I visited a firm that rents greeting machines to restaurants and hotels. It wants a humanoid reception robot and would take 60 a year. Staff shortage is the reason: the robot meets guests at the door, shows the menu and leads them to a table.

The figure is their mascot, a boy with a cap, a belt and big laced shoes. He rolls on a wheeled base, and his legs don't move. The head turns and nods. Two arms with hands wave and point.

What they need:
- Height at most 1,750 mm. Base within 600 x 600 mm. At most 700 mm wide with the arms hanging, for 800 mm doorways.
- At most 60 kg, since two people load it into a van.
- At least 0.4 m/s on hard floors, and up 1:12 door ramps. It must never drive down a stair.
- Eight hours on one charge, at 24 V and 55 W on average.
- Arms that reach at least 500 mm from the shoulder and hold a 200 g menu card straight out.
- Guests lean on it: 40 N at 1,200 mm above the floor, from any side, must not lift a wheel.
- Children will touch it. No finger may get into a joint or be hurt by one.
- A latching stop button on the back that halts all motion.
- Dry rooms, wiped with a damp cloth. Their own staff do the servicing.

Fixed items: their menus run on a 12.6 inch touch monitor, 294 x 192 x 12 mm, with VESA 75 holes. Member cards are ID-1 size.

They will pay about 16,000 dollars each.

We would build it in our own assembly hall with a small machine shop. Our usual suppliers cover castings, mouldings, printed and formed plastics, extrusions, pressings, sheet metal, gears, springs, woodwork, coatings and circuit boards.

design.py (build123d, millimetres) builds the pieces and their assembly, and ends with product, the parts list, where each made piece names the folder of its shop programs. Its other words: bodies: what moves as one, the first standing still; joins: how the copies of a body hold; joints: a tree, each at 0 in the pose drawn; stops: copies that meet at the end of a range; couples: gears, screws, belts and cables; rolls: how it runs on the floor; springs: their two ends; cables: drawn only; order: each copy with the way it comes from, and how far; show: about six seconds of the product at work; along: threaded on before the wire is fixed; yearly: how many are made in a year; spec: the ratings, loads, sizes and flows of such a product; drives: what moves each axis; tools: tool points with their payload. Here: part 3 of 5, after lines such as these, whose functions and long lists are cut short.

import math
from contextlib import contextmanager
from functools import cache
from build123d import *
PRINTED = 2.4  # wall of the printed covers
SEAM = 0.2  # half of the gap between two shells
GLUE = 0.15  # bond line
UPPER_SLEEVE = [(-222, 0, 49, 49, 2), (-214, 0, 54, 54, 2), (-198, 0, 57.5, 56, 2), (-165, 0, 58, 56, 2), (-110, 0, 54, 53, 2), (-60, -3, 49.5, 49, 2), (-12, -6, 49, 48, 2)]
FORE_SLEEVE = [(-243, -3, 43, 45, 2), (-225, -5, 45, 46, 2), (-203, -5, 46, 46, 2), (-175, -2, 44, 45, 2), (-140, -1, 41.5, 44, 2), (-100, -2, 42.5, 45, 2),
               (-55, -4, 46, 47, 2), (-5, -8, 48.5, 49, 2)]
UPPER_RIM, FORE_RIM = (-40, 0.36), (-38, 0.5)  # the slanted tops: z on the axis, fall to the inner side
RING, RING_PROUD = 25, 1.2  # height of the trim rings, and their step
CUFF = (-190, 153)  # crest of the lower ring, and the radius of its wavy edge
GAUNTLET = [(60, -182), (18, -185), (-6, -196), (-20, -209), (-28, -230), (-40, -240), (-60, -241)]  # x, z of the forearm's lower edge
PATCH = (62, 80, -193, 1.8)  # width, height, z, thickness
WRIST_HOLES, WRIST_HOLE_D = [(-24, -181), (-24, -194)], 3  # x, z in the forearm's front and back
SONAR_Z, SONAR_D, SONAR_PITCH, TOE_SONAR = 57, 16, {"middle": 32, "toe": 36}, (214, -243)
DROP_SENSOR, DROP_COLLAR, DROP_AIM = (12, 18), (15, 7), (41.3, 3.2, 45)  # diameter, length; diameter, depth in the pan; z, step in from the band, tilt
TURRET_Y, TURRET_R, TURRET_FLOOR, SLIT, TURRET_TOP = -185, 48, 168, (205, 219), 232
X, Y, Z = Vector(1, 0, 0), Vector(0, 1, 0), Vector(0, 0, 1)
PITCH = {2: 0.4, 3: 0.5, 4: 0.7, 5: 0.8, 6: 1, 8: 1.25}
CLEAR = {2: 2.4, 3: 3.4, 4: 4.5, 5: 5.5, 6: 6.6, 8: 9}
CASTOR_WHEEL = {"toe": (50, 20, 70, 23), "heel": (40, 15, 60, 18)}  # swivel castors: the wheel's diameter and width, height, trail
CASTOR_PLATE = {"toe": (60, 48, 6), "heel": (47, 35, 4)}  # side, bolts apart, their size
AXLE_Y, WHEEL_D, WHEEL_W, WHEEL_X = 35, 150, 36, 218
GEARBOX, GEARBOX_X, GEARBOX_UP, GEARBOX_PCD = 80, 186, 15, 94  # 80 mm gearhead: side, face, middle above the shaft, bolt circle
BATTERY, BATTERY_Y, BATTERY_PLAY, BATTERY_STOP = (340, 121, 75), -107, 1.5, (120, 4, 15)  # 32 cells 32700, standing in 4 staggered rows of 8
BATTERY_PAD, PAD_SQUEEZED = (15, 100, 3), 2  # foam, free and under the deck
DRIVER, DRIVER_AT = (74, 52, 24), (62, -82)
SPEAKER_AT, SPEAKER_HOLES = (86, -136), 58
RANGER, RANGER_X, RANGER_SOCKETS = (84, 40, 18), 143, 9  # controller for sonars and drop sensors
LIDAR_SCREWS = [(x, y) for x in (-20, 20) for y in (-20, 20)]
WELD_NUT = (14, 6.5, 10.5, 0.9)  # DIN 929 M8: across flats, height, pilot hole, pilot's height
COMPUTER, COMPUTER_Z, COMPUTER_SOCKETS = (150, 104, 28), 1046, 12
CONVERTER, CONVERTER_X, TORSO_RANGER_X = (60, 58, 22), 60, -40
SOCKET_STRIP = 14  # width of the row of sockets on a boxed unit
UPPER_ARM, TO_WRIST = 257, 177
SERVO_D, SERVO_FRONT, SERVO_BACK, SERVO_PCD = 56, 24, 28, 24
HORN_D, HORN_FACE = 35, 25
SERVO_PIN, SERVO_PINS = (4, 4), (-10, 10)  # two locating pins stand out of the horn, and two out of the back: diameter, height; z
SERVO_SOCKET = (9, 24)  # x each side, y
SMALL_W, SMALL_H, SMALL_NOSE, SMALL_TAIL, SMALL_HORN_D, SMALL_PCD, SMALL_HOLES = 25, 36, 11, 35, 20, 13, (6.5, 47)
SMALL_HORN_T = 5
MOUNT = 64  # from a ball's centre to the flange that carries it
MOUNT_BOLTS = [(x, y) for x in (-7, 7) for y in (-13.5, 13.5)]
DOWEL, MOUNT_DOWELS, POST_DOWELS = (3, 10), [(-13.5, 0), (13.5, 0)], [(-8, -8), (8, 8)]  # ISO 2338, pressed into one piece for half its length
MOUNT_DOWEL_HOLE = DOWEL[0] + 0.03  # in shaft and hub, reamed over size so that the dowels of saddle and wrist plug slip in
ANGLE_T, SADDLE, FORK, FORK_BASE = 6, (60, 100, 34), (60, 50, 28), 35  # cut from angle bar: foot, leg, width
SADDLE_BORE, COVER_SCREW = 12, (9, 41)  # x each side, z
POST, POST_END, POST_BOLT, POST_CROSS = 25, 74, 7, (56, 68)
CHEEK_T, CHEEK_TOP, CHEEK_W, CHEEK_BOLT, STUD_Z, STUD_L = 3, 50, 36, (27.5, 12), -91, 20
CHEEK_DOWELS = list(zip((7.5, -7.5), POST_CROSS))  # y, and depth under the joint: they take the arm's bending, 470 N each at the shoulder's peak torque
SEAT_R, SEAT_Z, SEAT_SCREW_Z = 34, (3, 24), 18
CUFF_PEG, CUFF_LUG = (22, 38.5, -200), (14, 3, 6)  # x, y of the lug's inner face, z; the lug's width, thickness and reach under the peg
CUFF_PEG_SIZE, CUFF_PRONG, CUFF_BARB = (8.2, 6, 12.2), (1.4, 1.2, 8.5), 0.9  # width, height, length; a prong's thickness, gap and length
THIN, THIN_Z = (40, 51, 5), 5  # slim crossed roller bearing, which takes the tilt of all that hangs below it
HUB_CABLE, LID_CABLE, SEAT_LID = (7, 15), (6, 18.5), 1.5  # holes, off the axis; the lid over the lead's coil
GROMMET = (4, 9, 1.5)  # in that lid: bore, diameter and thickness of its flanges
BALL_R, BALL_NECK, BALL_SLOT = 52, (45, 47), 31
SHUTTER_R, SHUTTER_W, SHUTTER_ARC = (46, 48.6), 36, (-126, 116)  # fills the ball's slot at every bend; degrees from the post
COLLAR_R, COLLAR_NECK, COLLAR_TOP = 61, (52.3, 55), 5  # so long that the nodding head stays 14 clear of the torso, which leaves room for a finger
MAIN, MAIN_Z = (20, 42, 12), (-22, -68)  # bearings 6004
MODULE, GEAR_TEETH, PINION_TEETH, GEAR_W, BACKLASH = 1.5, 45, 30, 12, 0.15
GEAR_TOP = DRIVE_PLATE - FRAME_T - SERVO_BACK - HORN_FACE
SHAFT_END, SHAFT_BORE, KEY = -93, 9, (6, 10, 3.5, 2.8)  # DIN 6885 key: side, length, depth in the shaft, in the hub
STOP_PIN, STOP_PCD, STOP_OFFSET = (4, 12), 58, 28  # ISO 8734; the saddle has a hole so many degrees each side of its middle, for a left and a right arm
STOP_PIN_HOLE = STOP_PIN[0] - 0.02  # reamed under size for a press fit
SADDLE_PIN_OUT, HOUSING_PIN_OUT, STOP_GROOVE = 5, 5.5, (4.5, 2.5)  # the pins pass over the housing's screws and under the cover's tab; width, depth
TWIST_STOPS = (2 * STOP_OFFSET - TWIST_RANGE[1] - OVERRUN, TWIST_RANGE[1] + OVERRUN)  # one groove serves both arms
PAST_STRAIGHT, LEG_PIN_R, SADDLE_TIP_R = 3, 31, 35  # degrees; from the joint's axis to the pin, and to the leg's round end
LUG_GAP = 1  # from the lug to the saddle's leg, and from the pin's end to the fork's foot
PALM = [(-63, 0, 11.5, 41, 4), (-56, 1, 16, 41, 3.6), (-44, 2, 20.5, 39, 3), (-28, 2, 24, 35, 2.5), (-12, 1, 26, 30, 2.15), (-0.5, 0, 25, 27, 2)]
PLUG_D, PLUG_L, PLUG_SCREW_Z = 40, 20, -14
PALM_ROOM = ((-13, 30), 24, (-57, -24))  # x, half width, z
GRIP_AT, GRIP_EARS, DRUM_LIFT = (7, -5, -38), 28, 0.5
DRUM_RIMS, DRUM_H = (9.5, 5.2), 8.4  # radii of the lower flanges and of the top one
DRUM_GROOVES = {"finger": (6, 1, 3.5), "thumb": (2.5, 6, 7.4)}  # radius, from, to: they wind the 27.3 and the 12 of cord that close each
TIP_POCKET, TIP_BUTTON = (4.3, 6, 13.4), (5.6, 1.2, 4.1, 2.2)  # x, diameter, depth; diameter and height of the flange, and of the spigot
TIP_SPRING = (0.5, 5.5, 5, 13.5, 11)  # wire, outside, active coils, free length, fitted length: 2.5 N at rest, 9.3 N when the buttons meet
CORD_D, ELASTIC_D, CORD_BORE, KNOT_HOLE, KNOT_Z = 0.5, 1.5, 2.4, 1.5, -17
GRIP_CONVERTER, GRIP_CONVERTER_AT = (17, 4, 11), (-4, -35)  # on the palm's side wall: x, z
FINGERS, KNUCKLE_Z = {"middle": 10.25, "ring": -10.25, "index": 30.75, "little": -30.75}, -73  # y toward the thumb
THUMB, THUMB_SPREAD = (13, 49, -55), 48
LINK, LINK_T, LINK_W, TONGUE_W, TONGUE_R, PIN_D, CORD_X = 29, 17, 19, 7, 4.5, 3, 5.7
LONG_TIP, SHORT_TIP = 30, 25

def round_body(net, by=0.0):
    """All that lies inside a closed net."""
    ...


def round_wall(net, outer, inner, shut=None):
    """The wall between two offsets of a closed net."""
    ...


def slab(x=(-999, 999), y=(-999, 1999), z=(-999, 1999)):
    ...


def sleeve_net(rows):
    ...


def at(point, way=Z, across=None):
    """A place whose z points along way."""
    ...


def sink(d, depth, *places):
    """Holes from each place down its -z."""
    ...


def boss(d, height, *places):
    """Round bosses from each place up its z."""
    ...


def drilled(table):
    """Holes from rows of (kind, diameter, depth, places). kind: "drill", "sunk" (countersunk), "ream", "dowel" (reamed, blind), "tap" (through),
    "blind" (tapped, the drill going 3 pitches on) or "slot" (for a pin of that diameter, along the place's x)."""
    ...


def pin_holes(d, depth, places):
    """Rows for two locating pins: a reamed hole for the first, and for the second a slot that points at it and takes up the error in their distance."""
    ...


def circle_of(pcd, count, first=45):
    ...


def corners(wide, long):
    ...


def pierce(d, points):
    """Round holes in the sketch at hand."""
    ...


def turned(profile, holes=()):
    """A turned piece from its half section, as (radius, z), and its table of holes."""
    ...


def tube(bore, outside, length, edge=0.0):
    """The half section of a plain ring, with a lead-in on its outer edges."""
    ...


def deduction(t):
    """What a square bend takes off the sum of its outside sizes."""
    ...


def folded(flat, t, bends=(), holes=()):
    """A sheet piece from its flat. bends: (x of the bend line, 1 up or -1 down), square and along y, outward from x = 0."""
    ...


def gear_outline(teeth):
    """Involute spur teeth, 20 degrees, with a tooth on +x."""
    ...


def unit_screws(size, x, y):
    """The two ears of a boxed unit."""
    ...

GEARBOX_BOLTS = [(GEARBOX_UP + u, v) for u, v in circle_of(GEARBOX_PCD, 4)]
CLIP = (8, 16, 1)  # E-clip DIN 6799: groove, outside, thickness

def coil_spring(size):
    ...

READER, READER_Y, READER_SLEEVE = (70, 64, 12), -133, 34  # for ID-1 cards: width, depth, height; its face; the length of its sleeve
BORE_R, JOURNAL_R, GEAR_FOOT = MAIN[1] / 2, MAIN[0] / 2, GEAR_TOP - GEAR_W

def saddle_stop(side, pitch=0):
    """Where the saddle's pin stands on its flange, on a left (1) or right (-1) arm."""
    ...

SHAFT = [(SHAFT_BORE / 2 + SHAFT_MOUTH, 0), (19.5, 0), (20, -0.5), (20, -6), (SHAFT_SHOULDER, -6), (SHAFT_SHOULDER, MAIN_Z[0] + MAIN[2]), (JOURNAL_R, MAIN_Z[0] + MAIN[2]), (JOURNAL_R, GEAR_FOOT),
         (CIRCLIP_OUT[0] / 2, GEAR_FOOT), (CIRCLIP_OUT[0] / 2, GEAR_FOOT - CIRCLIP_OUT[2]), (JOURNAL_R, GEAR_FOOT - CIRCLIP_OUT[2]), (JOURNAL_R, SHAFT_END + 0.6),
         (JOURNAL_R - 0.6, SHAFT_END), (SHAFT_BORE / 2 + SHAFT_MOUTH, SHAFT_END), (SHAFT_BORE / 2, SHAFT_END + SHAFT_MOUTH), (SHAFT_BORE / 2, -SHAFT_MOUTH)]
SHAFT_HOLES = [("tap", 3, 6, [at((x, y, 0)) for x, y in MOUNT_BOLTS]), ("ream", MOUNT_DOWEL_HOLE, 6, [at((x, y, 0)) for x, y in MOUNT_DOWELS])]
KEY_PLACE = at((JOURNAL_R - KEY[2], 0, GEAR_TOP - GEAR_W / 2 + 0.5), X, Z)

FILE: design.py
def make_hollow_shaft():
    with BuildPart() as shaft:
        add(turned(SHAFT, SHAFT_HOLES))
        with BuildSketch(Plane(KEY_PLACE)):
            SlotOverall(KEY[1], KEY[0])
        extrude(amount=KEY[0], mode=Mode.SUBTRACT)
    return shaft.part


BEARINGS_APART = MAIN_Z[0] - MAIN_Z[1] - MAIN[2]
BEARING_SPACER, OUTER_SPACER = tube(20.2, 25, BEARINGS_APART, 0.3), tube(37, MAIN[1] - 0.1, BEARINGS_APART, 0.3)
GEAR_SPACER = tube(20.2, 25, MAIN_Z[1] - GEAR_TOP, 0.3)


def make_bearing_spacer():
    return turned(BEARING_SPACER)


def make_outer_spacer():
    return turned(OUTER_SPACER)


def make_gear_spacer():
    return turned(GEAR_SPACER)


GEAR_LEAD = 0.6  # leads the gear onto its shaft


def make_gear():
    with BuildPart() as gear:
        extrude(gear_outline(GEAR_TEETH), GEAR_W)
        sink(MAIN[0], GEAR_W, Pos(0, 0, GEAR_W))
        chamfer([edge for edge in gear.edges().filter_by(GeomType.CIRCLE).group_by(Axis.Z)[-1] if edge.is_closed], GEAR_LEAD)
        add(slab((0, JOURNAL_R + KEY[3]), (-KEY[0] / 2, KEY[0] / 2)), mode=Mode.SUBTRACT)
    return gear.part


PINION_BORE = 8
PINION_HOLES = [("drill", CLEAR[4], GEAR_W, [at((x, y, GEAR_W)) for x, y in circle_of(SERVO_PCD, 4)])]
PINION_PINS = pin_holes(SERVO_PIN[0], GEAR_W, [at((z, 0, GEAR_W)) for z in SERVO_PINS])


def make_pinion():
    with BuildPart() as pinion:
        extrude(gear_outline(PINION_TEETH), GEAR_W)
        sink(PINION_BORE, GEAR_W, Pos(0, 0, GEAR_W))  # for the hob's arbor
        drilled(PINION_PINS + PINION_HOLES)
    return pinion.part

# ---------------------------------------------------------------- ball joints: shoulder roll, elbow and nod
# The servo's own crossed roller bearing carries the joint: a saddle holds its back, and the fork's one leg its horn.
ON_FLANGE = Pos(0, 0, MOUNT) * Rot(180, 0, 0)  # the ball's frame from its flange's, and back
SADDLE_Y, FORK_Y = SERVO_BACK + ANGLE_T, -HORN_FACE - ANGLE_T  # their outer faces
SADDLE_END = SADDLE_Y - SADDLE[0]
LEG_PIN = at((0, SERVO_BACK, -LEG_PIN_R), -Y)  # on the leg's inner face; the pin is pressed in until it is flush with the outer one
LUG_X = STOP_PIN[0] / 2 + LEG_PIN_R * math.sin(math.radians(PAST_STRAIGHT))  # the face that meets the pin
LUG_ROOT, LUG_TIP = SADDLE_Y - STOP_PIN[1] - LUG_GAP, SERVO_BACK - LUG_GAP


def servo_bolts(y):
    """Round the joint's axis, pointing away from the servo."""
    return [at((x, y, z), Y * y) for x, z in circle_of(SERVO_PCD, 4)]


def servo_pins(y):
    return [at((0, y, z), Y * y) for z in SERVO_PINS]


def cover_screws(side):
    """On the saddle's leg, or on the end of its foot, pointing out of it."""
    x, z = COVER_SCREW
    if side > 0:
        return [at((u, SADDLE_Y, v), Y) for u, v in ((-x, z), (x, z), (0, 0))]
    return [at((u, SADDLE_END, MOUNT - ANGLE_T / 2), -Y) for u in (-x, x)]


def angle_bar(size, corner, holes):
    """A length of angle along x, whose foot runs along y and whose leg along z from its corner."""
    foot, leg, wide = size
    with BuildPart() as angle:
        with BuildSketch(Plane.YZ):
            with Locations(corner):
                Rectangle(foot, ANGLE_T, align=(Align.MIN, Align.MIN))
                Rectangle(ANGLE_T, leg, align=(Align.MIN, Align.MIN))
        extrude(amount=wide / 2, both=True)
        drilled(holes)
    return angle.part


SADDLE_CORNER, FORK_CORNER = (-SADDLE_Y, 0), (FORK_Y, -FORK_BASE)
SADDLE_PINS = pin_holes(SERVO_PIN[0], ANGLE_T, [ON_FLANGE * p for p in servo_pins(SADDLE_Y)])
FORK_PINS = pin_holes(SERVO_PIN[0], ANGLE_T, servo_pins(FORK_Y)[::-1])  # in both, the slot lies away from the leg's end
SADDLE_HOLES = [(kind, d, ANGLE_T, [at((x, y, 0), -Z) for x, y in points]) for kind, d, points in (
    ("drill", CLEAR[3], MOUNT_BOLTS), ("ream", DOWEL[0], MOUNT_DOWELS), ("drill", SADDLE_BORE, [(0, 0)]), ("drill", HUB_CABLE[0] + 0.2, [(0, HUB_CABLE[1])]),
    ("ream", STOP_PIN_HOLE, [saddle_stop(1), saddle_stop(-1)]))] + [
    (kind, d, ANGLE_T, [ON_FLANGE * p for p in places]) for kind, d, places in (
        ("drill", CLEAR[4], servo_bolts(SADDLE_Y)), ("tap", 3, cover_screws(1)), ("blind", 3, cover_screws(-1)), ("ream", STOP_PIN_HOLE, [LEG_PIN]))]
POST_SCREWS = [at((0, v * POST_BOLT, ANGLE_T - FORK_BASE)) for v in (-1, 1)]
FORK_HOLES = [("drill", CLEAR[4], ANGLE_T, servo_bolts(FORK_Y)), ("sunk", CLEAR[4], ANGLE_T, POST_SCREWS),
              ("ream", DOWEL[0], ANGLE_T, [at((x, y, -FORK_BASE), -Z) for x, y in POST_DOWELS])]


def make_servo_saddle():
    with BuildPart() as saddle:
        add(angle_bar(SADDLE, SADDLE_CORNER, SADDLE_PINS + SADDLE_HOLES))
        with BuildSketch(Plane.XZ):  # the leg ends in an arc round the joint's axis, clear of the cover
            Rectangle(SADDLE[2], MOUNT, align=(Align.CENTER, Align.MIN))
            with Locations((0, MOUNT)):
                Circle(SADDLE_TIP_R)
        extrude(amount=SADDLE[0], both=True, mode=Mode.INTERSECT)
    return saddle.part


def make_servo_fork():
    with BuildPart() as fork:
        add(angle_bar(FORK, FORK_CORNER, FORK_PINS + FORK_HOLES))
        add(slab(y=(LUG_TIP, 99)), mode=Mode.SUBTRACT)
        add(slab((-99, LUG_X), (LUG_ROOT, 99)), mode=Mode.SUBTRACT)  # a step in the foot's end passes the stop pin, and leaves the lug
    return fork.part


POST_L = POST_END - FORK_BASE
POST_ENDS = ((0, Z), (-POST_L, -Z))
POST_HOLES = [("blind", 4, 11, [at((0, v * POST_BOLT, z), way) for v in (-1, 1) for z, way in POST_ENDS]),
              ("dowel", DOWEL[0], DOWEL[1] / 2 + 1, [at((x, y, z), way) for x, y in POST_DOWELS for z, way in POST_ENDS]),
              ("dowel", DOWEL[0], DOWEL[1] - CHEEK_T + 1, [at((u * POST / 2, u * y, FORK_BASE - z), X * u) for u in (-1, 1) for y, z in CHEEK_DOWELS]),
              ("tap", 4, POST, [at((POST / 2, 0, FORK_BASE - z), X) for z in POST_CROSS])]


def make_post():
    with BuildPart() as post:
        Box(POST, POST, POST_L, align=(Align.CENTER, Align.CENTER, Align.MAX))
        drilled(POST_HOLES)
    return post.part


SHUTTER_PORT = at((-22, -4, -41.5), (0, 0.5, -0.85))  # the cable leaves here


def make_shutter():
    """Turns with the post inside the ball, so that no finger gets into the slot. Its collar lies between the fork and the cheeks."""
    inner, outer = SHUTTER_R
    mouth = [(99 * math.sin(math.radians(a)), -99 * math.cos(math.radians(a))) for a in SHUTTER_ARC]
    with BuildPart() as shutter:
        Sphere(outer, rotation=(90, 0, 90))
        Sphere(inner, rotation=(90, 0, 90), mode=Mode.SUBTRACT)
        add(slab(y=(-SHUTTER_W / 2, SHUTTER_W / 2)), mode=Mode.INTERSECT)
        with BuildSketch(Plane.XZ):
            Polygon((0, 0), mouth[1], (0, 99), mouth[0], align=None)
        extrude(amount=SHUTTER_W, both=True, mode=Mode.SUBTRACT)
        with BuildSketch(Plane.XY.offset(-FORK_BASE)):
            Rectangle(POST + 4.3, POST + 4.3)
        extrude(amount=FORK_BASE + 0.2 - CHEEK_TOP)
        Box(POST + 0.3, POST + 0.3, 2 * CHEEK_TOP, mode=Mode.SUBTRACT, align=(Align.CENTER, Align.CENTER, Align.MAX))
        sink(7, 16, SHUTTER_PORT * Pos(0, 0, 8))
    return shutter.part


def ball_solid(radius, neck, long):
    with BuildPart() as ball:
        Sphere(radius, rotation=(0, 0, 180))
        Cylinder(neck, long, rotation=(0, 0, 180), align=(Align.CENTER, Align.CENTER, Align.MIN))
    return ball.part


def ball_cover(side, radius, neck, top, opening):
    """Half of a ball with a neck, screwed to the saddle: by bosses to its leg, or by a tab to the end of its foot."""
    wide = COVER_SCREW[0] + 5
    with BuildPart() as cover:
        add(ball_solid(radius, neck, top))
        add(ball_solid(radius - PRINTED, neck - PRINTED, top + 20), mode=Mode.SUBTRACT)
        add(slab(y=sorted((side * SEAM, side * 99)), z=(-99, top)), mode=Mode.INTERSECT)
        add(opening, mode=Mode.SUBTRACT)
        with BuildPart():
            if side > 0:
                boss(10, radius, *cover_screws(side))
            else:
                add(slab((-wide, wide), (-radius, SADDLE_END), (top - 3.5, top)))
                add(slab((-wide, wide), (SADDLE_END - 8, SADDLE_END), (top - 3.5, MOUNT + 1.5)))
            add(ball_solid(radius - PRINTED / 2, neck - PRINTED / 2, 99), mode=Mode.INTERSECT)
        sink(CLEAR[3], 60, *(p * Rot(180, 0, 0) for p in cover_screws(side)))
        sink(6.2, 60, *(p * Pos(0, 0, 3) * Rot(180, 0, 0) for p in cover_screws(side)))
    return cover.part


def arm_ball_cover(side):
    with BuildPart() as slot:  # the post swings here, from straight to square
        with BuildSketch(Plane.XZ):
            Polygon((-27, -70), (-27, 0), (0, 19), (70, 19), (70, -70), align=None)
        extrude(amount=BALL_SLOT / 2, both=True)
        boss(6, 60, at((0, 0, 0), Y * side))  # the hole on the axis
    return ball_cover(side, BALL_R, *BALL_NECK, slot.part)


def make_horn_cover():
    return arm_ball_cover(-1)


def make_idler_cover():
    return arm_ball_cover(1)


def neck_collar(side):
    return ball_cover(side, COLLAR_R, *COLLAR_NECK, slab(z=(-99, -COLLAR_TOP)))


def make_neck_collar():
    return neck_collar(1)


def make_horn_collar():
    return neck_collar(-1)


# ---------------------------------------------------------------- twist joints: upper arm and wrist
THIN_TOP = THIN_Z + THIN[2]
SEAT_LIP = 23.8
SEAT = [(SEAT_LIP, SEAT_Z[0]), (SEAT_R - 0.6, SEAT_Z[0]), (SEAT_R, SEAT_Z[0] + 0.6), (SEAT_R, SEAT_Z[1]), (THIN[1] / 2 + 0.5, SEAT_Z[1]), (THIN[1] / 2, SEAT_Z[1] - 0.5),
        (THIN[1] / 2, THIN_Z), (SEAT_LIP, THIN_Z)]
FOOT_BOLTS = corners(*(2 * v for v in CHEEK_BOLT))
SEAT_HOLES = [("blind", 3, 8, [at((x, y, SEAT_Z[1])) for x, y in FOOT_BOLTS]), ("tap", 4, SEAT_R - THIN[1] / 2 + 0.5, [at((SEAT_R, 0, SEAT_SCREW_Z), X)])]
HUB_RECESS, HUB_R = 8.5, THIN[0] / 2 - 0.025
HUB = [(10, 0), (HUB_R - 0.6, 0), (HUB_R, 0.6), (HUB_R, THIN_TOP), (21.8, THIN_TOP), (21.8, THIN_TOP + 2), (10, THIN_TOP + 2), (10, SEAT_Z[1]),
       (0, SEAT_Z[1]), (0, HUB_RECESS), (10, HUB_RECESS)]
HUB_HOLES = [("tap", 3, THIN_TOP + 2, [at((x, y, 0), -Z) for x, y in MOUNT_BOLTS]), ("drill", HUB_CABLE[0] + 0.1, THIN_TOP + 2, [at((0, -HUB_CABLE[1], 0), -Z)]),
             ("drill", CLEAR[3], SEAT_Z[1] - HUB_RECESS, [at((x, y, SEAT_Z[1])) for x, y in circle_of(SMALL_PCD, 4)]),
             ("dowel", MOUNT_DOWEL_HOLE, DOWEL[1] / 2 + 1, [at((x, y, 0), -Z) for x, y in MOUNT_DOWELS])]
# The spacer is a smooth cup, in which the lead lies coiled round the hub's post like a clock's spring
SPACER_R, SPACER_H = THIN[1] / 2 - 0.05, SEAT_Z[1] - THIN_TOP
SEAT_SPACER = [(SEAT_LIP, 0), (SPACER_R - 0.3, 0), (SPACER_R, 0.3), (SPACER_R, SPACER_H), (10.5, SPACER_H), (10.5, SPACER_H - SEAT_LID), (SEAT_LIP, SPACER_H - SEAT_LID)]
SPACER_HOLES = [("drill", LID_CABLE[0], SEAT_LID + 1, [at((0, -LID_CABLE[1], SPACER_H))])]
STOP_GROOVE_ARC = TWIST_STOPS[1] - STOP_OFFSET - math.degrees((STOP_GROOVE[0] - STOP_PIN[0]) / STOP_PCD)  # each side of y, to the centre of its round end


def make_twist_seat():
    wide, deep = STOP_GROOVE
    with BuildPart() as seat:
        add(turned(SEAT, SEAT_HOLES))
        with BuildSketch(Plane.XY.offset(SEAT_Z[0])):
            with BuildLine(mode=Mode.PRIVATE) as middle:
                CenterArc((0, 0), STOP_PCD / 2, 90 - STOP_GROOVE_ARC, 2 * STOP_GROOVE_ARC)
            SlotArc(middle.wire(), wide)
        extrude(amount=deep, mode=Mode.SUBTRACT)
    return seat.part


def make_twist_hub():
    return turned(HUB, HUB_HOLES)


def make_seat_spacer():
    return turned(SEAT_SPACER, SPACER_HOLES)


HUB_FACE = {"upper": MOUNT - UPPER_ARM, "fore": -TO_WRIST}  # below the joint above
CHEEK_HOLES = [("ream", DOWEL[0], CHEEK_T, [at((z - CHEEK_TOP, y, CHEEK_T)) for y, z in CHEEK_DOWELS])]


def cheek_length(name):
    return -CHEEK_TOP - HUB_FACE[name] - SEAT_Z[1]


def cheek_bends(name):
    return [(cheek_length(name) - deduction(CHEEK_T) / 2, 1)]


def cheek_flat(name):
    """x runs down the arm from the cheek's top, and on along its foot."""
    long = cheek_length(name)
    axis = long - deduction(CHEEK_T) - POST / 2  # where the arm's axis falls on the foot
    with BuildSketch() as flat:
        Polygon(*((x, v * y) for v in (-1, 1) for x, y in [(0, POST / 2), (30, POST / 2), (55, CHEEK_W / 2), (axis + 31, CHEEK_W / 2), (axis + SEAT_R - 0.5, 13)][::-v]), align=None)
        pierce(CLEAR[4], [(z - CHEEK_TOP, 0) for z in (*POST_CROSS, -STUD_Z)])
        pierce(CLEAR[3], [(long - SMALL_HOLES[1] + SEAT_Z[1], v * SMALL_HOLES[0]) for v in (-1, 1)] + [(axis + CHEEK_BOLT[0], v * CHEEK_BOLT[1]) for v in (-1, 1)])
    return flat.sketch


def make_upper_arm_cheek():
    return folded(cheek_flat("upper"), CHEEK_T, cheek_bends("upper"), CHEEK_HOLES)


def make_forearm_cheek():
    return folded(cheek_flat("fore"), CHEEK_T, cheek_bends("fore"), CHEEK_HOLES)


# ---------------------------------------------------------------- sleeves
def under(rim, down=0.0):
    """All that lies under a sleeve's slanted top."""
    z, fall = rim
    return Plane((0, 0, z - down), x_dir=(1, 0, -fall), z_dir=(fall, 0, 1)) * slab(z=(-999, 0))


def cuff(gap=0.0):
    crest, radius = CUFF
    return Solid.make_cylinder(radius - gap, 200, Plane((0, -100, crest - radius), x_dir=-Z, z_dir=Y))


def sleeve_screws(name):
    """On the stud and on the bearing seat, pointing to the arm's inner side."""
    return [at((POST / 2 + CHEEK_T + STUD_L, 0, STUD_Z), X), at((SEAT_R, 0, HUB_FACE[name] + SEAT_SCREW_Z), X)]


def sleeve_fittings(name, net):
    """Bosses for the two screws, and three ribs that centre the sleeve on the bearing seat."""
    with BuildPart() as fittings:
        boss(13, 30, *sleeve_screws(name))
        for turn in (90, 180, 270):
            add(Rot(0, 0, turn) * slab((SEAT_R + 0.25, 70), (-1.5, 1.5), (HUB_FACE[name] + 5, HUB_FACE[name] + 22)))
        add(round_body(net, -PRINTED / 2), mode=Mode.INTERSECT)
    return fittings.part


def cuff_pegs():
    """Where a cuff half's two pegs leave the sleeve's lugs, pointing out of the arm."""
    x, y, z = CUFF_PEG
    return [at((u * x, y, z), Y, X) for u in (-1, 1)]


def cuff_lugs(net):
    """Four eyes that hang from the upper sleeve, behind the cuff."""
    (x, y, z), (wide, thick, reach) = CUFF_PEG, CUFF_LUG
    with BuildPart() as lugs:
        for span in ((u * x - wide / 2, u * x + wide / 2) for u in (-1, 1)):
            add(slab(span, (y, y + thick), (z - reach, CUFF[0] + 5)))
            add(slab(span, (y, 70), (CUFF[0] + 1, CUFF[0] + 5)))
        with Locations(*cuff_pegs()):
            Box(CUFF_PEG_SIZE[0] + 0.3, CUFF_PEG_SIZE[1] + 0.4, 3 * thick, mode=Mode.SUBTRACT)
        mirror(about=Plane.XZ)
        add(round_body(net, -PRINTED / 2), mode=Mode.INTERSECT)
    return lugs.part


def make_upper_sleeve():
    net = sleeve_net(UPPER_SLEEVE)
    with BuildPart() as sleeve:
        add(round_wall(net, 0, -PRINTED))
        add(under(UPPER_RIM, RING), mode=Mode.INTERSECT)
        add(cuff(), mode=Mode.SUBTRACT)
        add(sleeve_fittings("upper", net))
        add(cuff_lugs(net))
        sink(CLEAR[4], 40, *(p * Rot(180, 0, 0) for p in sleeve_screws("upper")))
        sink(8, 40, *(p * Pos(0, 0, 4) * Rot(180, 0, 0) for p in sleeve_screws("upper")))
    return sleeve.part


THUMB_SEAT = 44  # where the thumb screws bear


def make_forearm_sleeve():
    net = sleeve_net(FORE_SLEEVE)
    with BuildPart() as sleeve:
        add(round_wall(net, 0, -PRINTED))
        add(under(FORE_RIM, RING), mode=Mode.INTERSECT)
        with BuildSketch(Plane.XZ):
            with BuildLine():
                Spline(*GAUNTLET)
                Polyline(GAUNTLET[0], (GAUNTLET[0][0], -260), (GAUNTLET[-1][0], -260), GAUNTLET[-1])
            make_face()
        extrude(amount=70, both=True, mode=Mode.SUBTRACT)
        sink(WRIST_HOLE_D, 140, *(at((x, 70, z), Y) for x, z in WRIST_HOLES))
        add(sleeve_fittings("fore", net))
        for place in sleeve_screws("fore"):
            boss(11, THUMB_SEAT - place.position.X, place)
        sink(CLEAR[4], 40, *(p * Rot(180, 0, 0) for p in sleeve_screws("fore")))
    return sleeve.part


def trim_ring(rows, *keep, less=None):
    """Ends a sleeve."""
    with BuildPart() as ring:
        add(round_wall(sleeve_net(rows), RING_PROUD, -PRINTED))
        for room in keep:
            add(room, mode=Mode.INTERSECT)
        if less:
            add(less, mode=Mode.SUBTRACT)
    return ring.part


def make_shoulder_ring():
    return trim_ring(UPPER_SLEEVE, under(UPPER_RIM), less=under(UPPER_RIM, RING))


def make_cuff_half():
    """Snaps on by two pegs, so that the elbow's covers can come off. Each is a post between two prongs, whose 45 degree backs let go at about 20 N."""
    (wide, high, long), (thick, gap, deep) = CUFF_PEG_SIZE, CUFF_PRONG
    r, post, tip = wide / 2, wide / 2 - thick - gap, -3.8
    prong = [(post, tip), (post, deep), (r - thick, deep), (r - thick, tip), (r - 0.4, tip), (r + CUFF_BARB, -1.3), (r + CUFF_BARB, -0.1 - CUFF_BARB), (r, -0.1), (r, long)]
    with BuildPart() as half:
        add(trim_ring(UPPER_SLEEVE, cuff(SEAM), slab(y=(SEAM / 2, 99))))
        with BuildSketch(Plane.XY.offset(CUFF_PEG[2])):
            with Locations(*((p.position.X, p.position.Y) for p in cuff_pegs())):
                Polygon(*prong, *((-x, y) for x, y in prong[::-1]), align=None)
        extrude(amount=high / 2, both=True)
    return half.part


def make_elbow_ring():
    return trim_ring(FORE_SLEEVE, under(FORE_RIM), less=under(FORE_RIM, RING))


def make_gauntlet_plate():
    wide, high, z, thick = PATCH
    with BuildPart() as plate:
        with BuildSketch(Plane.YZ):
            with Locations((0, z)):
                RectangleRounded(wide, high, 22)
        extrude(amount=-70)
        add(round_wall(sleeve_net(FORE_SLEEVE), GLUE + thick, GLUE), mode=Mode.INTERSECT)
    return plate.part


# ---------------------------------------------------------------- hands
PLUG = [(0, 0), (PLUG_D / 2 - 0.1, 0), (PLUG_D / 2 - 0.1, 1 - PLUG_L), (PLUG_D / 2 - 1.1, -PLUG_L), (0, -PLUG_L)]
PLUG_SEAT = 4
PLUG_HOLES = [("drill", 6, PLUG_L - PLUG_SEAT, [at((x, y, -PLUG_L), -Z) for x, y in MOUNT_BOLTS]), ("drill", CLEAR[3], PLUG_SEAT + 1, [at((x, y, 0)) for x, y in MOUNT_BOLTS]),
              ("drill", HUB_CABLE[0] + 0.2, PLUG_L, [at((0, -HUB_CABLE[1], 0))]), ("blind", 4, 10, [at((PLUG_D / 2 - 0.1, 0, PLUG_SCREW_Z), X)]),
              ("dowel", DOWEL[0], DOWEL[1] / 2 + 1, [at((x, y, 0)) for x, y in MOUNT_DOWELS])]


def make_wrist_plug():
    with BuildPart() as plug:
        add(turned(PLUG, [PLUG_HOLES[0], PLUG_HOLES[1], PLUG_HOLES[3]]))
        drilled(PLUG_HOLES[2::2])
    return plug.part


def knuckles(thumb_side):
    """Where each digit is pinned to the palm; a digit points along -z and curls toward +x."""
    x, y, z = THUMB
    places = {name: Pos(0, thumb_side * v, KNUCKLE_Z) for name, v in FINGERS.items()}
    return places | {"thumb": Pos(x, thumb_side * y, z) * Rot(thumb_side * THUMB_SPREAD, 0, 0)}


JOINT_GAP = LINK_T / 2 + 0.5  # a link's body ends so far from a pin
SLOT_END = 1.5 - JOINT_GAP  # and the slot between its ears here
LID_SCREWS = [(v * 18, -51) for v in (-1, 1)]
LID_X = 15


def digit_section():
    with BuildSketch() as section:
        RectangleRounded(LINK_T, LINK_W, 6)
    return section.sketch


def tongue(place):
    """The blade at a pin, over which the cords run."""
    with BuildSketch(Plane.XZ) as side:
        Circle(TONGUE_R)
        Rectangle(2 * TONGUE_R, JOINT_GAP + 1, align=(Align.CENTER, Align.MIN))
        pierce(PIN_D, [(0, 0)])
    return place * extrude(side.sketch, TONGUE_W / 2, both=True, mode=Mode.PRIVATE)


def lid_opening(play):
    _, wide, (low, high) = PALM_ROOM
    return slab((LID_X, 60), (play - wide, wide - play), (low + play, high - play))


def cord_seat(digit):
    """Where a digit's cord lies on the drum: its radius, and its height over the servo."""
    r, low, high = DRUM_GROOVES["thumb" if digit == "thumb" else "finger"]
    return r + CORD_D / 2, DRUM_LIFT + (low + high) / 2


def cord_way(digit, knuckle, u):
    """A bore from a knuckle into the palm: u = 1 for the cord that curls, -1 for the elastic that opens."""
    share, rise = (0.46, 11) if digit == "thumb" else (0.3, 8)
    inner = Vector(GRIP_AT[0] + cord_seat(digit)[1] if u > 0 else -4, knuckle.position.Y * share, PALM_ROOM[2][0] + rise)
    return (knuckle * Pos(u * CORD_X, 0, JOINT_GAP - 1)).position, inner


@cache
def palm_body():
    return round_body(sleeve_net(PALM))


@cache
def make_left_palm():
    (back, front), wide, (low, high) = PALM_ROOM
    x, y, z = GRIP_AT
    with BuildPart() as palm:
        add(palm_body())
        for name, place in knuckles(1).items():
            if name == "thumb":  # room for its heel
                sink(2 * math.hypot(JOINT_GAP, LINK_T / 2) + 0.6, LINK_W + 1, place * at((0, LINK_W / 2 + 0.5, 0), Y))
            extrude(place * Pos(0, 0, JOINT_GAP) * digit_section(), 17 if name == "thumb" else 9)
            add(tongue(place))
        sink(PLUG_D + 0.3, PLUG_L, Pos(0, 0, 0))
        add(slab((back, front), (-wide, wide), (low, high)), mode=Mode.SUBTRACT)
        add(lid_opening(0), mode=Mode.SUBTRACT)
        sink(HUB_CABLE[0] + 1, 8, *(Pos(0, v * HUB_CABLE[1], 1 - PLUG_L) for v in (-1, 1)))
        boss(6, x - 7 - back, *(at((back, y + 5.5 + v * GRIP_EARS / 2, z), X) for v in (-1, 1)))  # the servo's ears lie here
        add(slab((back, x), (y - 6.2, y + 17.2), (z - 6.2, z + 6.2)), mode=Mode.SUBTRACT)
        sink(1.7, 8, *(at((x - 7, y + 5.5 + v * GRIP_EARS / 2, z), X) for v in (-1, 1)))
        boss(6.5, LID_X - back, *(at((back, v, w), X) for v, w in LID_SCREWS))
        sink(1.7, 9, *(at((LID_X, v, w), X) for v, w in LID_SCREWS))
        sink(CLEAR[4], 20, at((39, 0, PLUG_SCREW_Z), X))
        sink(8.4, 20, at((PLUG_D / 2 + 23, 0, PLUG_SCREW_Z), X))
        for name, place in knuckles(1).items():
            for start, end in (cord_way(name, place, u) for u in (-1, 1)):
                add(Solid.make_cylinder(CORD_BORE / 2 + 0.3, (end - start).length, Plane(start, z_dir=end - start)), mode=Mode.SUBTRACT)
    return palm.part


def make_right_palm():
    return mirror(make_left_palm(), Plane.XZ)


def make_palm_lid():
    with BuildPart() as lid:
        add(palm_body() & lid_opening(0.25))
        with BuildSketch(Plane.YZ.offset(LID_X)):  # room for the drum's top, in either hand
            with Locations((0, GRIP_AT[2])):
                SlotCenterToCenter(2 * abs(GRIP_AT[1]), 2 * DRUM_RIMS[1] + 2)
        extrude(amount=3.6, mode=Mode.SUBTRACT)
        sink(CLEAR[2], 20, *(at((LID_X, v, w), -X) for v, w in LID_SCREWS))
        sink(4.8, 20, *(at((LID_X + 1.5, v, w), -X) for v, w in LID_SCREWS))
    return lid.part


def serrations(play=0.0):
    """The section of the grip servo's output shaft."""
    with BuildSketch() as section:
        Polygon(*(point for pair in zip(circle_of(4.8 + play, 10, 0), circle_of(4 + play, 10, 18)) for point in pair), align=None)
    return section.sketch


def make_cord_drum():
    """The four fingers' cords lie side by side in the large groove, for less than a turn, and the thumb's in the small one, so that all close together."""
    (rim, cap), (r, low, high), (small, start, end) = DRUM_RIMS, *DRUM_GROOVES.values()
    knots = [Pos(x, y, start) for x, y in circle_of(2 * r + 2, 4)]
    with BuildPart() as drum:
        add(turned([(0, 0), (rim, 0), (rim, low), (r, low), (r, high), (rim, high), (rim, start), (small, start), (small, end), (cap, end), (cap, DRUM_H), (0, DRUM_H)]))
        extrude(serrations(0.1), 3, mode=Mode.SUBTRACT)
        sink(CLEAR[2], DRUM_H, Pos(0, 0, DRUM_H))
        sink(KNOT_HOLE, start - high, *knots)  # each cord passes up through its own, and is drawn taut and knotted with its digit straight
        sink(3, 1.5, *knots)
        sink(KNOT_HOLE, DRUM_H - end, Pos(small + 1, 0, DRUM_H))
    return drum.part


def phalanx(long):
    """A finger link from its pin, with two ears round the tongue before it. Their square heels stop it at straight."""
    with BuildPart() as link:
        extrude(Pos(0, 0, -long) * digit_section(), long + JOINT_GAP)
        with BuildSketch(Plane.XZ):
            Circle(LINK_T / 2)
            Rectangle(LINK_T, long, align=(Align.CENTER, Align.MAX))
            Rectangle(LINK_T / 2, JOINT_GAP - 0.2, align=(Align.MAX, Align.MIN))
        extrude(amount=LINK_W, both=True, mode=Mode.INTERSECT)
        add(slab(y=(-TONGUE_W / 2 - 0.3, TONGUE_W / 2 + 0.3), z=(SLOT_END, 20)), mode=Mode.SUBTRACT)
        sink(PIN_D + 0.4, LINK_W + 2, at((0, LINK_W / 2 + 1, 0), Y))
    return link.part


def make_finger_link():
    with BuildPart() as link:
        add(phalanx(LINK - JOINT_GAP))
        add(tongue(Pos(0, 0, -LINK)))
        sink(CORD_BORE, LINK, *(Pos(u * CORD_X, 0, 0) for u in (-1, 1)))
    return link.part


def finger_tip(long):
    """The cord ends on a spring in the tip's pocket: a digit that has met something presses on it, while the drum closes the others."""
    x, d, deep = TIP_POCKET
    with BuildPart() as tip:
        add(phalanx(long))
        fillet(tip.edges().group_by(Axis.Z)[0], 5.5)
        sink(d, deep, Pos(x, 0, SLOT_END))
        sink(3, deep + 2, Pos(x, 0, SLOT_END))  # for the cord's knot
        sink(CORD_BORE, -KNOT_Z, Pos(-CORD_X, 0, 0))
        sink(3.5, 5, at((-LINK_T / 2, 0, KNOT_Z), -X))  # the elastic is drawn tight and knotted here
    return tip.part


def make_tip_button():
    flange, thick, spigot, high = TIP_BUTTON
    return turned([(KNOT_HOLE / 2, 0), (flange / 2, 0), (flange / 2, thick), (spigot / 2, thick), (spigot / 2, thick + high), (KNOT_HOLE / 2, thick + high)])


def make_tip_spring():
    return coil_spring(TIP_SPRING)


def make_long_fingertip():
    return finger_tip(LONG_TIP)


def make_short_fingertip():
    return finger_tip(SHORT_TIP)


# ---------------------------------------------------------------- bought parts
CAP_HEADS = {2: (3.8, 2, 1.5), 3: (5.5, 3, 2.5), 4: (7, 4, 3), 5: (8.5, 5, 4), 6: (10, 6, 5), 8: (13, 8, 6)}  # ISO 4762: head, height, key
BUTTON_HEADS = {3: (5.7, 1.65, 2), 4: (7.6, 2.2, 2.5), 5: (9.5, 2.75, 3), 6: (10.5, 3.3, 4)}  # ISO 7380
PAN_HEADS = {2.2: (4.2, 1.8, 1.3), 2.9: (5.5, 2.4, 1.7)}


def make_screw(d, length, heads=CAP_HEADS):
    head, high, key = heads[d]
    crown = [(head / 2, high - 0.1 * d), (head / 2 - 0.1 * d, high)] if heads is CAP_HEADS else [(head / 2, 0.2 * high), (0.42 * head, 0.6 * high), (0.66 * key, high)]
    with BuildPart() as screw:
        add(turned([(0, -length), (0.38 * d, -length), (d / 2, 0.12 * d - length), (d / 2, 0), (head / 2, 0), *crown, (0, high)]))
        with BuildSketch(Plane.XY.offset(high)):
            RegularPolygon(key / 2, 6, major_radius=False)
        extrude(amount=-0.55 * high, mode=Mode.SUBTRACT)
    return screw.part


def make_sunk_screw(length):
    """ISO 10642 M4."""
    with BuildPart() as screw:
        add(turned([(0, -length), (1.6, -length), (2, 0.4 - length), (2, -2.48), (4.48, 0), (0, 0)]))
        with BuildSketch():
            RegularPolygon(1.25, 6, major_radius=False)
        extrude(amount=-1.5, mode=Mode.SUBTRACT)
    return screw.part


def make_dowel(d, length):
    """ISO 2338, or hardened, ISO 8734."""
    r, lead = d / 2, d / 10
    return turned([(0, 0), (r - lead, 0), (r, lead), (r, length - lead), (r - lead, length), (0, length)])


LOCK_NUTS = {4: (7, 3.2, 5), 6: (10, 5.2, 7)}  # ISO 10511: across flats, height of the hexagon, whole height


def hexagon(flats, high):
    edge = 0.06 * flats
    with BuildPart() as prism:
        add(turned([(0, 0), (0.49 * flats, 0), (0.6 * flats, edge), (0.6 * flats, high - edge), (0.49 * flats, high), (0, high)]))
        with BuildSketch():
            RegularPolygon(flats / 2, 6, major_radius=False)
        extrude(amount=high, mode=Mode.INTERSECT)
    return prism.part


def make_hex_bolt(length):
    """ISO 4017 M8."""
    with BuildPart() as bolt:
        add(hexagon(13, 5.3))
        add(turned([(0, -length), (3.4, -length), (4, 0.6 - length), (4, 0), (0, 0)]))
    return bolt.part


def make_lock_nut(d):
    flats, high, whole = LOCK_NUTS[d]
    with BuildPart() as nut:
        add(hexagon(flats, high))
        add(turned([(0, high), (0.47 * flats, high), (0.4 * flats, whole), (0, whole)]))
        sink(d, whole, Pos(0, 0, whole))
    return nut.part


def make_jam_nut():
    """ISO 4032 M8."""
    with BuildPart() as nut:
        add(hexagon(13, 6.8))
        sink(8, 6.8, Pos(0, 0, 6.8))
    return nut.part


def make_weld_nut():
    flats, high, hole, pilot = WELD_NUT
    with BuildPart() as nut:
        add(hexagon(flats, high))
        boss(hole - 0.1, pilot, Pos(0, 0, -pilot))
        sink(8, high + pilot, Pos(0, 0, high))
    return nut.part


def make_thumb_screw():
    """DIN 464 M4 x 16."""
    return turned([(0, -16), (2, -16), (2, 0), (4, 0), (4, 6), (7.6, 6), (8, 6.4), (8, 9.1), (7.6, 9.5), (0, 9.5)])


def make_ring(bore, outside, length, z=0.0):
    return turned([(r, h + z) for r, h in tube(bore, outside, length)])


def make_bearing_ring(size, outer):
    bore, outside, wide = size
    race = bore + 0.32 * (outside - bore)
    return turned(tube(race + 0.2, outside, wide, 0.3) if outer else tube(bore, race, wide))


def make_e_clip():
    with BuildPart() as clip:
        add(make_ring(*CLIP))
        add(slab((0, 99), (-3.3, 3.3)), mode=Mode.SUBTRACT)
    return clip.part


SHAFT_CLIP_T = 1.2  # ring thickness
SHAFT_CLIP_LUG = 4  # height of the lugs, across the ring
SHAFT_CLIP_B = 2.6  # ring's width opposite the gap
SHAFT_CLIP_HOLE = 2  # plier holes
SHAFT_CLIP_WIDE = 4  # width of a lug, along the ring
SHAFT_CLIP_GROOVE = 19  # groove diameter
SHAFT_CLIP_GAP = 3.6  # gap between the lugs, fitted


def make_shaft_clip_ring():
    inner = SHAFT_CLIP_GROOVE / 2  # it sits on the groove's floor
    across = SHAFT_CLIP_GAP / 2 + SHAFT_CLIP_WIDE / 2  # from the middle to a plier hole
    with BuildPart() as ring:
        with BuildSketch() as flat:
            with Locations((0, 0.2 * SHAFT_CLIP_B)):
                Circle(inner + 0.8 * SHAFT_CLIP_B)  # off centre: the ring thins towards its lugs
            with Locations((-across, -0.6 * inner), (across, -0.6 * inner)):
                Rectangle(SHAFT_CLIP_WIDE, inner + SHAFT_CLIP_LUG, align=(Align.CENTER, Align.MAX))
            Circle(inner + SHAFT_CLIP_LUG, mode=Mode.INTERSECT)
            Circle(inner, mode=Mode.SUBTRACT)
            Rectangle(SHAFT_CLIP_GAP, inner + 2 * SHAFT_CLIP_LUG, align=(Align.CENTER, Align.MAX), mode=Mode.SUBTRACT)
            fillet(flat.vertices(), 0.15 * SHAFT_CLIP_B)
            down = math.sqrt((inner + SHAFT_CLIP_LUG - SHAFT_CLIP_HOLE) ** 2 - across**2)
            with Locations((-across, -down), (across, -down)):
                Circle(SHAFT_CLIP_HOLE / 2, mode=Mode.SUBTRACT)  # for the pliers
        extrude(amount=SHAFT_CLIP_T)
    return ring.part


BORE_CLIP_T = 1.75  # ring thickness
BORE_CLIP_LUG = 5.9  # height of the lugs, across the ring
BORE_CLIP_B = 4.1  # ring's width opposite the gap
BORE_CLIP_HOLE = 2.5  # plier holes
BORE_CLIP_GROOVE = 44.5  # groove diameter
BORE_CLIP_GAP = 7.1  # gap between the lugs, fitted


def make_bore_clip_ring():
    outer = BORE_CLIP_GROOVE / 2  # it presses on the groove's floor
    reach, across = outer - BORE_CLIP_LUG + BORE_CLIP_HOLE, BORE_CLIP_GAP / 2 + BORE_CLIP_HOLE  # a plier hole from the middle of the ring, and of the gap
    turn = math.asin(across / reach)
    with BuildPart() as ring:
        with BuildSketch() as flat:
            Circle(outer + BORE_CLIP_B)
            with Locations((0, -0.2 * BORE_CLIP_B)):
                Circle(outer - 0.8 * BORE_CLIP_B, mode=Mode.SUBTRACT)  # off centre: the ring thins towards its lugs
            with Locations(Location((0, 0, 0), (0, 0, math.degrees(turn)))):
                with Locations((-BORE_CLIP_GAP / 4, -outer)):
                    Rectangle(2 * BORE_CLIP_HOLE + BORE_CLIP_GAP / 2, 2 * BORE_CLIP_LUG)
            mirror(about=Plane.YZ)
            Circle(outer, mode=Mode.INTERSECT)
            Rectangle(BORE_CLIP_GAP, 2 * outer, align=(Align.CENTER, Align.MAX), mode=Mode.SUBTRACT)
            fillet(flat.vertices(), 0.2 * BORE_CLIP_B)
            with Locations(*[(side * across, -reach * math.cos(turn)) for side in (-1, 1)]):
                Circle(BORE_CLIP_HOLE / 2, mode=Mode.SUBTRACT)  # for the pliers
        extrude(amount=BORE_CLIP_T)
    return ring.part

def make_standoff(d, long, stud, flats):
    up, down, relief = (Align.CENTER, Align.CENTER, Align.MIN), (Align.CENTER, Align.CENTER, Align.MAX), 1.5 * PITCH[d]
    with BuildPart() as standoff:
        Cylinder(0.59 * flats, long, align=up)
        chamfer(standoff.edges().filter_by(GeomType.CIRCLE), 0.08 * flats)
        with BuildSketch():
            RegularPolygon(flats / 2, 6, major_radius=False, rotation=30)
        extrude(amount=long, mode=Mode.INTERSECT)
        sink(d, 2 * d, Pos(0, 0, long))
        Cylinder(d / 2 - 0.65 * PITCH[d], relief, align=down)
        with Locations((0, 0, -relief)):
            Cylinder(d / 2, stud - relief, align=down)
        chamfer(standoff.edges().group_by(Axis.Z)[0], 0.6 * PITCH[d])
    return standoff.part


def make_key():
    with BuildPart() as key:
        with BuildSketch():
            SlotOverall(KEY[1], KEY[0])
        extrude(amount=KEY[0])
    return key.part


FINGER_PIN_L = 16


def make_finger_pin():
    """ISO 8742."""
    r = PIN_D / 2
    with BuildPart() as pin:
        add(turned([(0, -FINGER_PIN_L), (r - 0.3, -FINGER_PIN_L), (r, 0.6 - FINGER_PIN_L), (r, -0.4), (r - 0.3, 0), (0, 0)]))
        with Locations((0, 0, -FINGER_PIN_L / 2)):
            with PolarLocations(r, 3):
                Box(0.6, 0.4, FINGER_PIN_L / 3, mode=Mode.SUBTRACT)
    return pin.part


def make_snap_bush(size, panel):
    hole, bore, flange, barb = size
    r, end = hole / 2 - 0.05, -panel - 0.1
    with BuildPart() as bush:
        add(turned([(bore / 2 + 0.8, 1.5), (flange / 2, 1.5), (flange / 2, 0), (r, 0), (r, end), (hole / 2 + barb, end), (r - 0.3, end - 4), (bore / 2, end - 4), (bore / 2, 0.7)]))
        with PolarLocations(hole / 2, 4):
            Box(6, 1.5, 9, align=(Align.CENTER, Align.CENTER, Align.MAX), mode=Mode.SUBTRACT)
    return bush.part


def make_cable_bush():
    """Lines the hub's hole, and that of the saddle or plug below it."""
    with BuildPart() as bush:
        add(make_ring(5, HUB_CABLE[0], THIN_TOP + 2 + ANGLE_T, -ANGLE_T))
        fillet(bush.edges().filter_by(GeomType.CIRCLE).group_by(SortBy.RADIUS)[0], 0.8)
    return bush.part


def make_lead_grommet():
    bore, flange, thick = GROMMET
    with BuildPart() as grommet:
        boss(flange, thick, Pos(0, 0, 0), Pos(0, 0, -SEAT_LID - thick))
        boss(LID_CABLE[0], SEAT_LID, Pos(0, 0, -SEAT_LID))
        sink(bore, SEAT_LID + 2 * thick, Pos(0, 0, thick))
        rims = grommet.edges().filter_by(GeomType.CIRCLE).group_by(Axis.Z)
        fillet(rims[0] + rims[-1], 0.6)
    return grommet.part


def make_saddle_bush():
    r, bore = SADDLE_BORE / 2, SADDLE_BORE / 2 - 1
    return turned([(bore, 0), (r - 0.4, 0), (r, 0.4), (r, ANGLE_T), (r + 1.5, ANGLE_T), (r + 1.5, ANGLE_T + 1), (bore + 1, ANGLE_T + 1), (bore, ANGLE_T)])


def make_battery_pad():
    with BuildPart() as pad:
        Box(*BATTERY_PAD, align=(Align.CENTER, Align.CENTER, Align.MIN))
    return pad.part


def threads(table):
    """The tapped holes of a bought unit, for its entry in product."""
    return [{"male": False, "d": d, "pitch": PITCH[d], "from": list(p.position), "to": list((p * Pos(0, 0, -depth)).position)} for _, d, depth, places in table for p in places]


def standoff_threads(d, long, stud):
    return threads([("tap", d, 2 * d, [Pos(0, 0, long)])]) + [{"male": True, "d": d, "pitch": PITCH[d], "from": [0, 0, -1.5 * PITCH[d]], "to": [0, 0, -stud]}]


SERVO_TAPS, HORN_TAPS = ([("tap", 4, 9, servo_bolts(y))] for y in (SERVO_BACK, -HORN_FACE))
HORN_T = 11


def locating_pins(y):
    d, high = SERVO_PIN
    add([place * Pos(0, 0, -high) * make_dowel(d, 2 * high) for place in servo_pins(y)])


def make_big_servo():
    x, y = SERVO_SOCKET
    with BuildPart() as case:
        boss(SERVO_D, SERVO_FRONT + SERVO_BACK, at((0, -SERVO_FRONT, 0), Y))
        chamfer(case.edges().filter_by(GeomType.CIRCLE), 1)
        sink(HORN_D + 0.1, HORN_T + 0.1, at((0, -HORN_FACE, 0), -Y))
        add([slab((u - 6.5, u + 6.5), (y - 3, y + 2.5), (SERVO_D / 2 - 9, 99)) for u in (-x, x)], mode=Mode.SUBTRACT)  # bus sockets, in and out
        locating_pins(SERVO_BACK)
        drilled(SERVO_TAPS)
    return case.part


def make_big_servo_horn():
    with BuildPart() as horn:
        boss(HORN_D, HORN_T, at((0, -HORN_FACE, 0), Y))
        locating_pins(-HORN_FACE)
        drilled(HORN_TAPS)
    return horn.part


SMALL_FACE = SEAT_Z[1] + SMALL_HORN_T + 0.5
SMALL_TAPS = [("tap", 3, 6, [at((u * SMALL_W / 2, v * SMALL_HOLES[0], SMALL_HOLES[1]), X * u) for u in (-1, 1) for v in (-1, 1)])]
SMALL_HORN_TAPS = [("tap", 3, SMALL_HORN_T, [at((x, y, SEAT_Z[1]), -Z) for x, y in circle_of(SMALL_PCD, 4)])]


def make_small_servo():
    with BuildPart() as case:
        add(slab((-SMALL_W / 2, SMALL_W / 2), (-SMALL_NOSE, SMALL_TAIL), (SMALL_FACE, SMALL_FACE + SMALL_H)))
        fillet(case.edges().filter_by(Axis.Z), 2.5)
        sink(6.1, 8, at((0, 0, SMALL_FACE), -Z))
        add([slab((-5, 5), (v - 3, v + 3), (SMALL_FACE + SMALL_H - 4, 99)) for v in (12, 24)], mode=Mode.SUBTRACT)  # bus sockets
        drilled(SMALL_TAPS)
    return case.part


def make_small_servo_horn():
    with BuildPart() as horn:
        boss(SMALL_HORN_D, SMALL_HORN_T, Pos(0, 0, SEAT_Z[1]))
        boss(6, SMALL_HORN_T + 8.4, Pos(0, 0, SEAT_Z[1]))
        drilled(SMALL_HORN_TAPS)
    return horn.part


SPLINE_TAPS = [("tap", 2, 6, [Pos(0, 0, 3.5)])]


def make_grip_servo():
    """The spline's root is the origin; the case reaches along +x."""
    with BuildPart() as case:
        add(slab((-6, 17), (-6, 6), (-19.8, 0)))
        add(slab((-11, 22), (-6, 6), (-7, -5.5)))
        sink(CLEAR[2], 9, *(Pos(5.5 + v * GRIP_EARS / 2, 0, 0) for v in (-1, 1)))
        sink(4.9, 6, Pos(0, 0, 0))
    return case.part


def make_grip_spline():
    with BuildPart() as spline:
        boss(4.8, 6, Pos(0, 0, -5.9))
        extrude(serrations(), 3.5)
        drilled(SPLINE_TAPS)
    return spline.part


# Wheel drive, from the gearhead's face: z along the shaft, x up
GEARMOTOR_TAPS = [("tap", 5, 12, [Pos(x, y, 0) for x, y in GEARBOX_BOLTS])]
AXLE_L = 32
AXLE_TAPS = [("tap", 4, 12, [Pos(0, 0, AXLE_L)])]


def make_gearmotor():
    with BuildPart() as motor:
        with BuildSketch():
            with Locations((GEARBOX_UP, 0)):
                RectangleRounded(GEARBOX, GEARBOX, 6)
        extrude(amount=-68)
        boss(GEARBOX - 4, 58, at((GEARBOX_UP, 0, -68), -Z))
        boss(34, 3, Pos(0, 0, 0))
        sink(10.1, 23, Pos(0, 0, 3))
        drilled(GEARMOTOR_TAPS)
    return motor.part


def make_gearmotor_shaft():
    with BuildPart() as shaft:
        boss(10, AXLE_L + 19.9, Pos(0, 0, -19.9))
        boss(14, 2.8, Pos(0, 0, 3.2))
        add(slab((2.5, 6.5), (-2, 2), (9, AXLE_L - 2)))  # key 4 x 4
        drilled(AXLE_TAPS)
    return shaft.part


def make_drive_wheel():
    low, high, radius = WHEEL_X - WHEEL_W / 2 - GEARBOX_X, WHEEL_X + WHEEL_W / 2 - GEARBOX_X, WHEEL_D / 2
    with BuildPart() as wheel:
        add(turned([(5, 6), (14, 6), (14, low + 10), (radius - 20, low + 10), (radius - 18, low), (radius, low), (radius, high), (radius - 18, high),
                    (radius - 20, AXLE_L + 0.2), (5, AXLE_L + 0.2)]))
        fillet(wheel.edges().filter_by(GeomType.CIRCLE).group_by(SortBy.RADIUS)[-1], 7)
        add(slab((0, 6.8), (-2, 2)), mode=Mode.SUBTRACT)
        sink(18, 20, *(Pos(x, y, AXLE_L + 1) for x, y in circle_of(72, 6)))
    return wheel.part


def make_castor_plate(end):
    side, apart, bolt = CASTOR_PLATE[end]
    race = side / 3 - 1.6
    with BuildPart() as plate:
        with BuildSketch():
            RectangleRounded(side, side, 5)
            pierce(bolt + 0.2, corners(apart, apart))
        extrude(amount=-2)
        add(turned([(0, -2), (race - 4, -2), (race, -5.6), (4, -5.6), (4, -12.2), (5.8, -12.2), (3.6, -14), (0, -14)]))  # upper race and king pin
    return plate.part


def castor_axle(end):
    d, _, high, trail = CASTOR_WHEEL[end]
    return at((-trail, 0, d / 2 - high), Y)


def make_castor_fork(end):
    axle, wide, race = castor_axle(end), CASTOR_WHEEL[end][1] + 9, CASTOR_PLATE[end][0] / 3
    x, _, z = axle.position
    with BuildPart() as fork:
        with BuildSketch(Plane.YZ):
            with Locations((0, z - 10)):
                RectangleRounded(wide, -2 * z, 5)
                RectangleRounded(wide - 4, -2 * z - 4, 3, mode=Mode.SUBTRACT)
        extrude(amount=-z, both=True)
        with BuildSketch(Plane.XZ):
            Polygon((-race, -10), (x - 8, z), (x - 4, z - 8), (x + 5, z - 7), (race, -18), (race, -10), align=None)
        extrude(amount=wide, both=True, mode=Mode.INTERSECT)
        add(turned([(0, -10), (race, -10), (race - 1.6, -5.7), (0, -5.7)]))  # lower race
        sink(8.2, 20, Pos(0, 0, 0))
        boss(6, wide, axle * Pos(0, 0, -wide / 2))
        boss(10, 1.5, *(axle * Rot(turn, 0, 0) * Pos(0, 0, wide / 2) for turn in (0, 180)))
    return fork.part


def make_castor_wheel(end):
    radius, half = (size / 2 for size in CASTOR_WHEEL[end][:2])
    section = [(3.1, half + 2.3), (7.4, half + 2.3), (7.4, 4), (radius - 8.5, 4), (radius - 6, half), (radius, half)]
    with BuildPart() as wheel:
        add(castor_axle(end) * turned([(r, v * z) for v in (-1, 1) for r, z in section[::-v]]))
        fillet(wheel.edges().filter_by(GeomType.CIRCLE).group_by(SortBy.RADIUS)[-1], 3.2)
    return wheel.part


def make_battery():
    with BuildPart() as pack:
        Box(*BATTERY, align=(Align.CENTER, Align.CENTER, Align.MIN))
        fillet(pack.edges(), 4)
    return pack.part


def unit_sockets(size, count):
    long, wide, high = size
    return [Vector(long * ((k + 0.5) / count - 0.5), (wide - SOCKET_STRIP) / 2, 0.75 * high) for k in range(count)]


def boxed_unit(size, hole, fins, sockets):
    """A finned unit on a plate with two ears, with a row of keyed sockets along its +y side."""
    long, wide, high = size
    with BuildPart() as unit:
        Box(*size, align=(Align.CENTER, Align.CENTER, Align.MIN))
        with BuildSketch():
            RectangleRounded(long + 20, wide, 3)
            pierce(hole, unit_screws(size, 0, 0))
        extrude(amount=2)
        with Locations((0, 0, high)):
            with GridLocations(long / (fins + 1), 0, fins, 1):
                Box(long / fins / 2, wide, high / 2, mode=Mode.SUBTRACT)
        add(slab(y=(wide / 2 - SOCKET_STRIP, wide), z=(0.75 * high, 99)), mode=Mode.SUBTRACT)
        with Locations(*unit_sockets(size, sockets)):
            Box(min(12, long / sockets - 2), 8, 8, mode=Mode.SUBTRACT)
    return unit.part


def make_wheel_driver():
    return boxed_unit(DRIVER, CLEAR[3], 7, 3)


def make_computer():
    return boxed_unit(COMPUTER, CLEAR[4], 14, COMPUTER_SOCKETS)


def make_converter():
    return boxed_unit(CONVERTER, CLEAR[4], 8, 2)


def make_sonar_controller():
    return boxed_unit(RANGER, CLEAR[3], 6, RANGER_SOCKETS)


def make_grip_converter():
    with BuildPart() as converter:
        Box(*GRIP_CONVERTER, align=(Align.CENTER, Align.MIN, Align.CENTER))
    return converter.part


def make_card_reader():
    """From its mouth, which looks to -y."""
    with BuildPart() as reader:
        Box(*READER, align=(Align.CENTER, Align.MIN, Align.CENTER))
        Box(55, READER[1] - 6, 1.5, align=(Align.CENTER, Align.MIN, Align.CENTER), mode=Mode.SUBTRACT)
    return reader.part


def make_drop_sensor():
    """It looks along -z; z = 0 is the outside of the pan, in whose inner corner its collar lies."""
    (d, long), (collar, deep) = DROP_SENSOR, DROP_COLLAR
    r, face = d / 2 - 0.05, deep - 4
    return turned([(0, face + 0.8), (r - 2, face + 0.8), (r - 1.5, face), (r, face), (r, deep), (collar / 2, deep), (collar / 2, deep + 1.5), (r, deep + 1.5), (r, long), (0, long)])


def make_speaker():
    with BuildPart() as speaker:
        add(turned([(0, 0), (25, 0), (25, 26), (22, 26), (8, 18), (0, 20)]))
        with BuildSketch():
            SlotOverall(SPEAKER_HOLES + 10, 14)
            pierce(CLEAR[3], [(u * SPEAKER_HOLES / 2, 0) for u in (-1, 1)])
        extrude(amount=2)
    return speaker.part


LIDAR_TAPS = [("tap", 3, 7, [at((x, y, 0), -Z) for x, y in LIDAR_SCREWS])]


def make_lidar():
    return turned([(0, 0), (34, 0), (34, 28), (42, 32), (42, SLIT[1] - TURRET_FLOOR + 3), (38, SLIT[1] - TURRET_FLOOR + 6), (0, SLIT[1] - TURRET_FLOOR + 6)], LIDAR_TAPS)


def make_sonar(rim=0):
    """An ultrasonic transducer, 16 mm; with a rim, the flush kind. z = 0 is the outside of its panel."""
    r = SONAR_D / 2 - 0.05
    face = [(r, 0.5), (r + rim, 0.5), (r + rim, 1.5), (r + rim - 1, 2.2), (r - 1, 2.2)] if rim else [(r, 1), (r - 1.5, 1)]
    return turned([(0, -11), (r, -11), *face, (r - 2, 0.2), (r - 3, 1), (0, 1)])
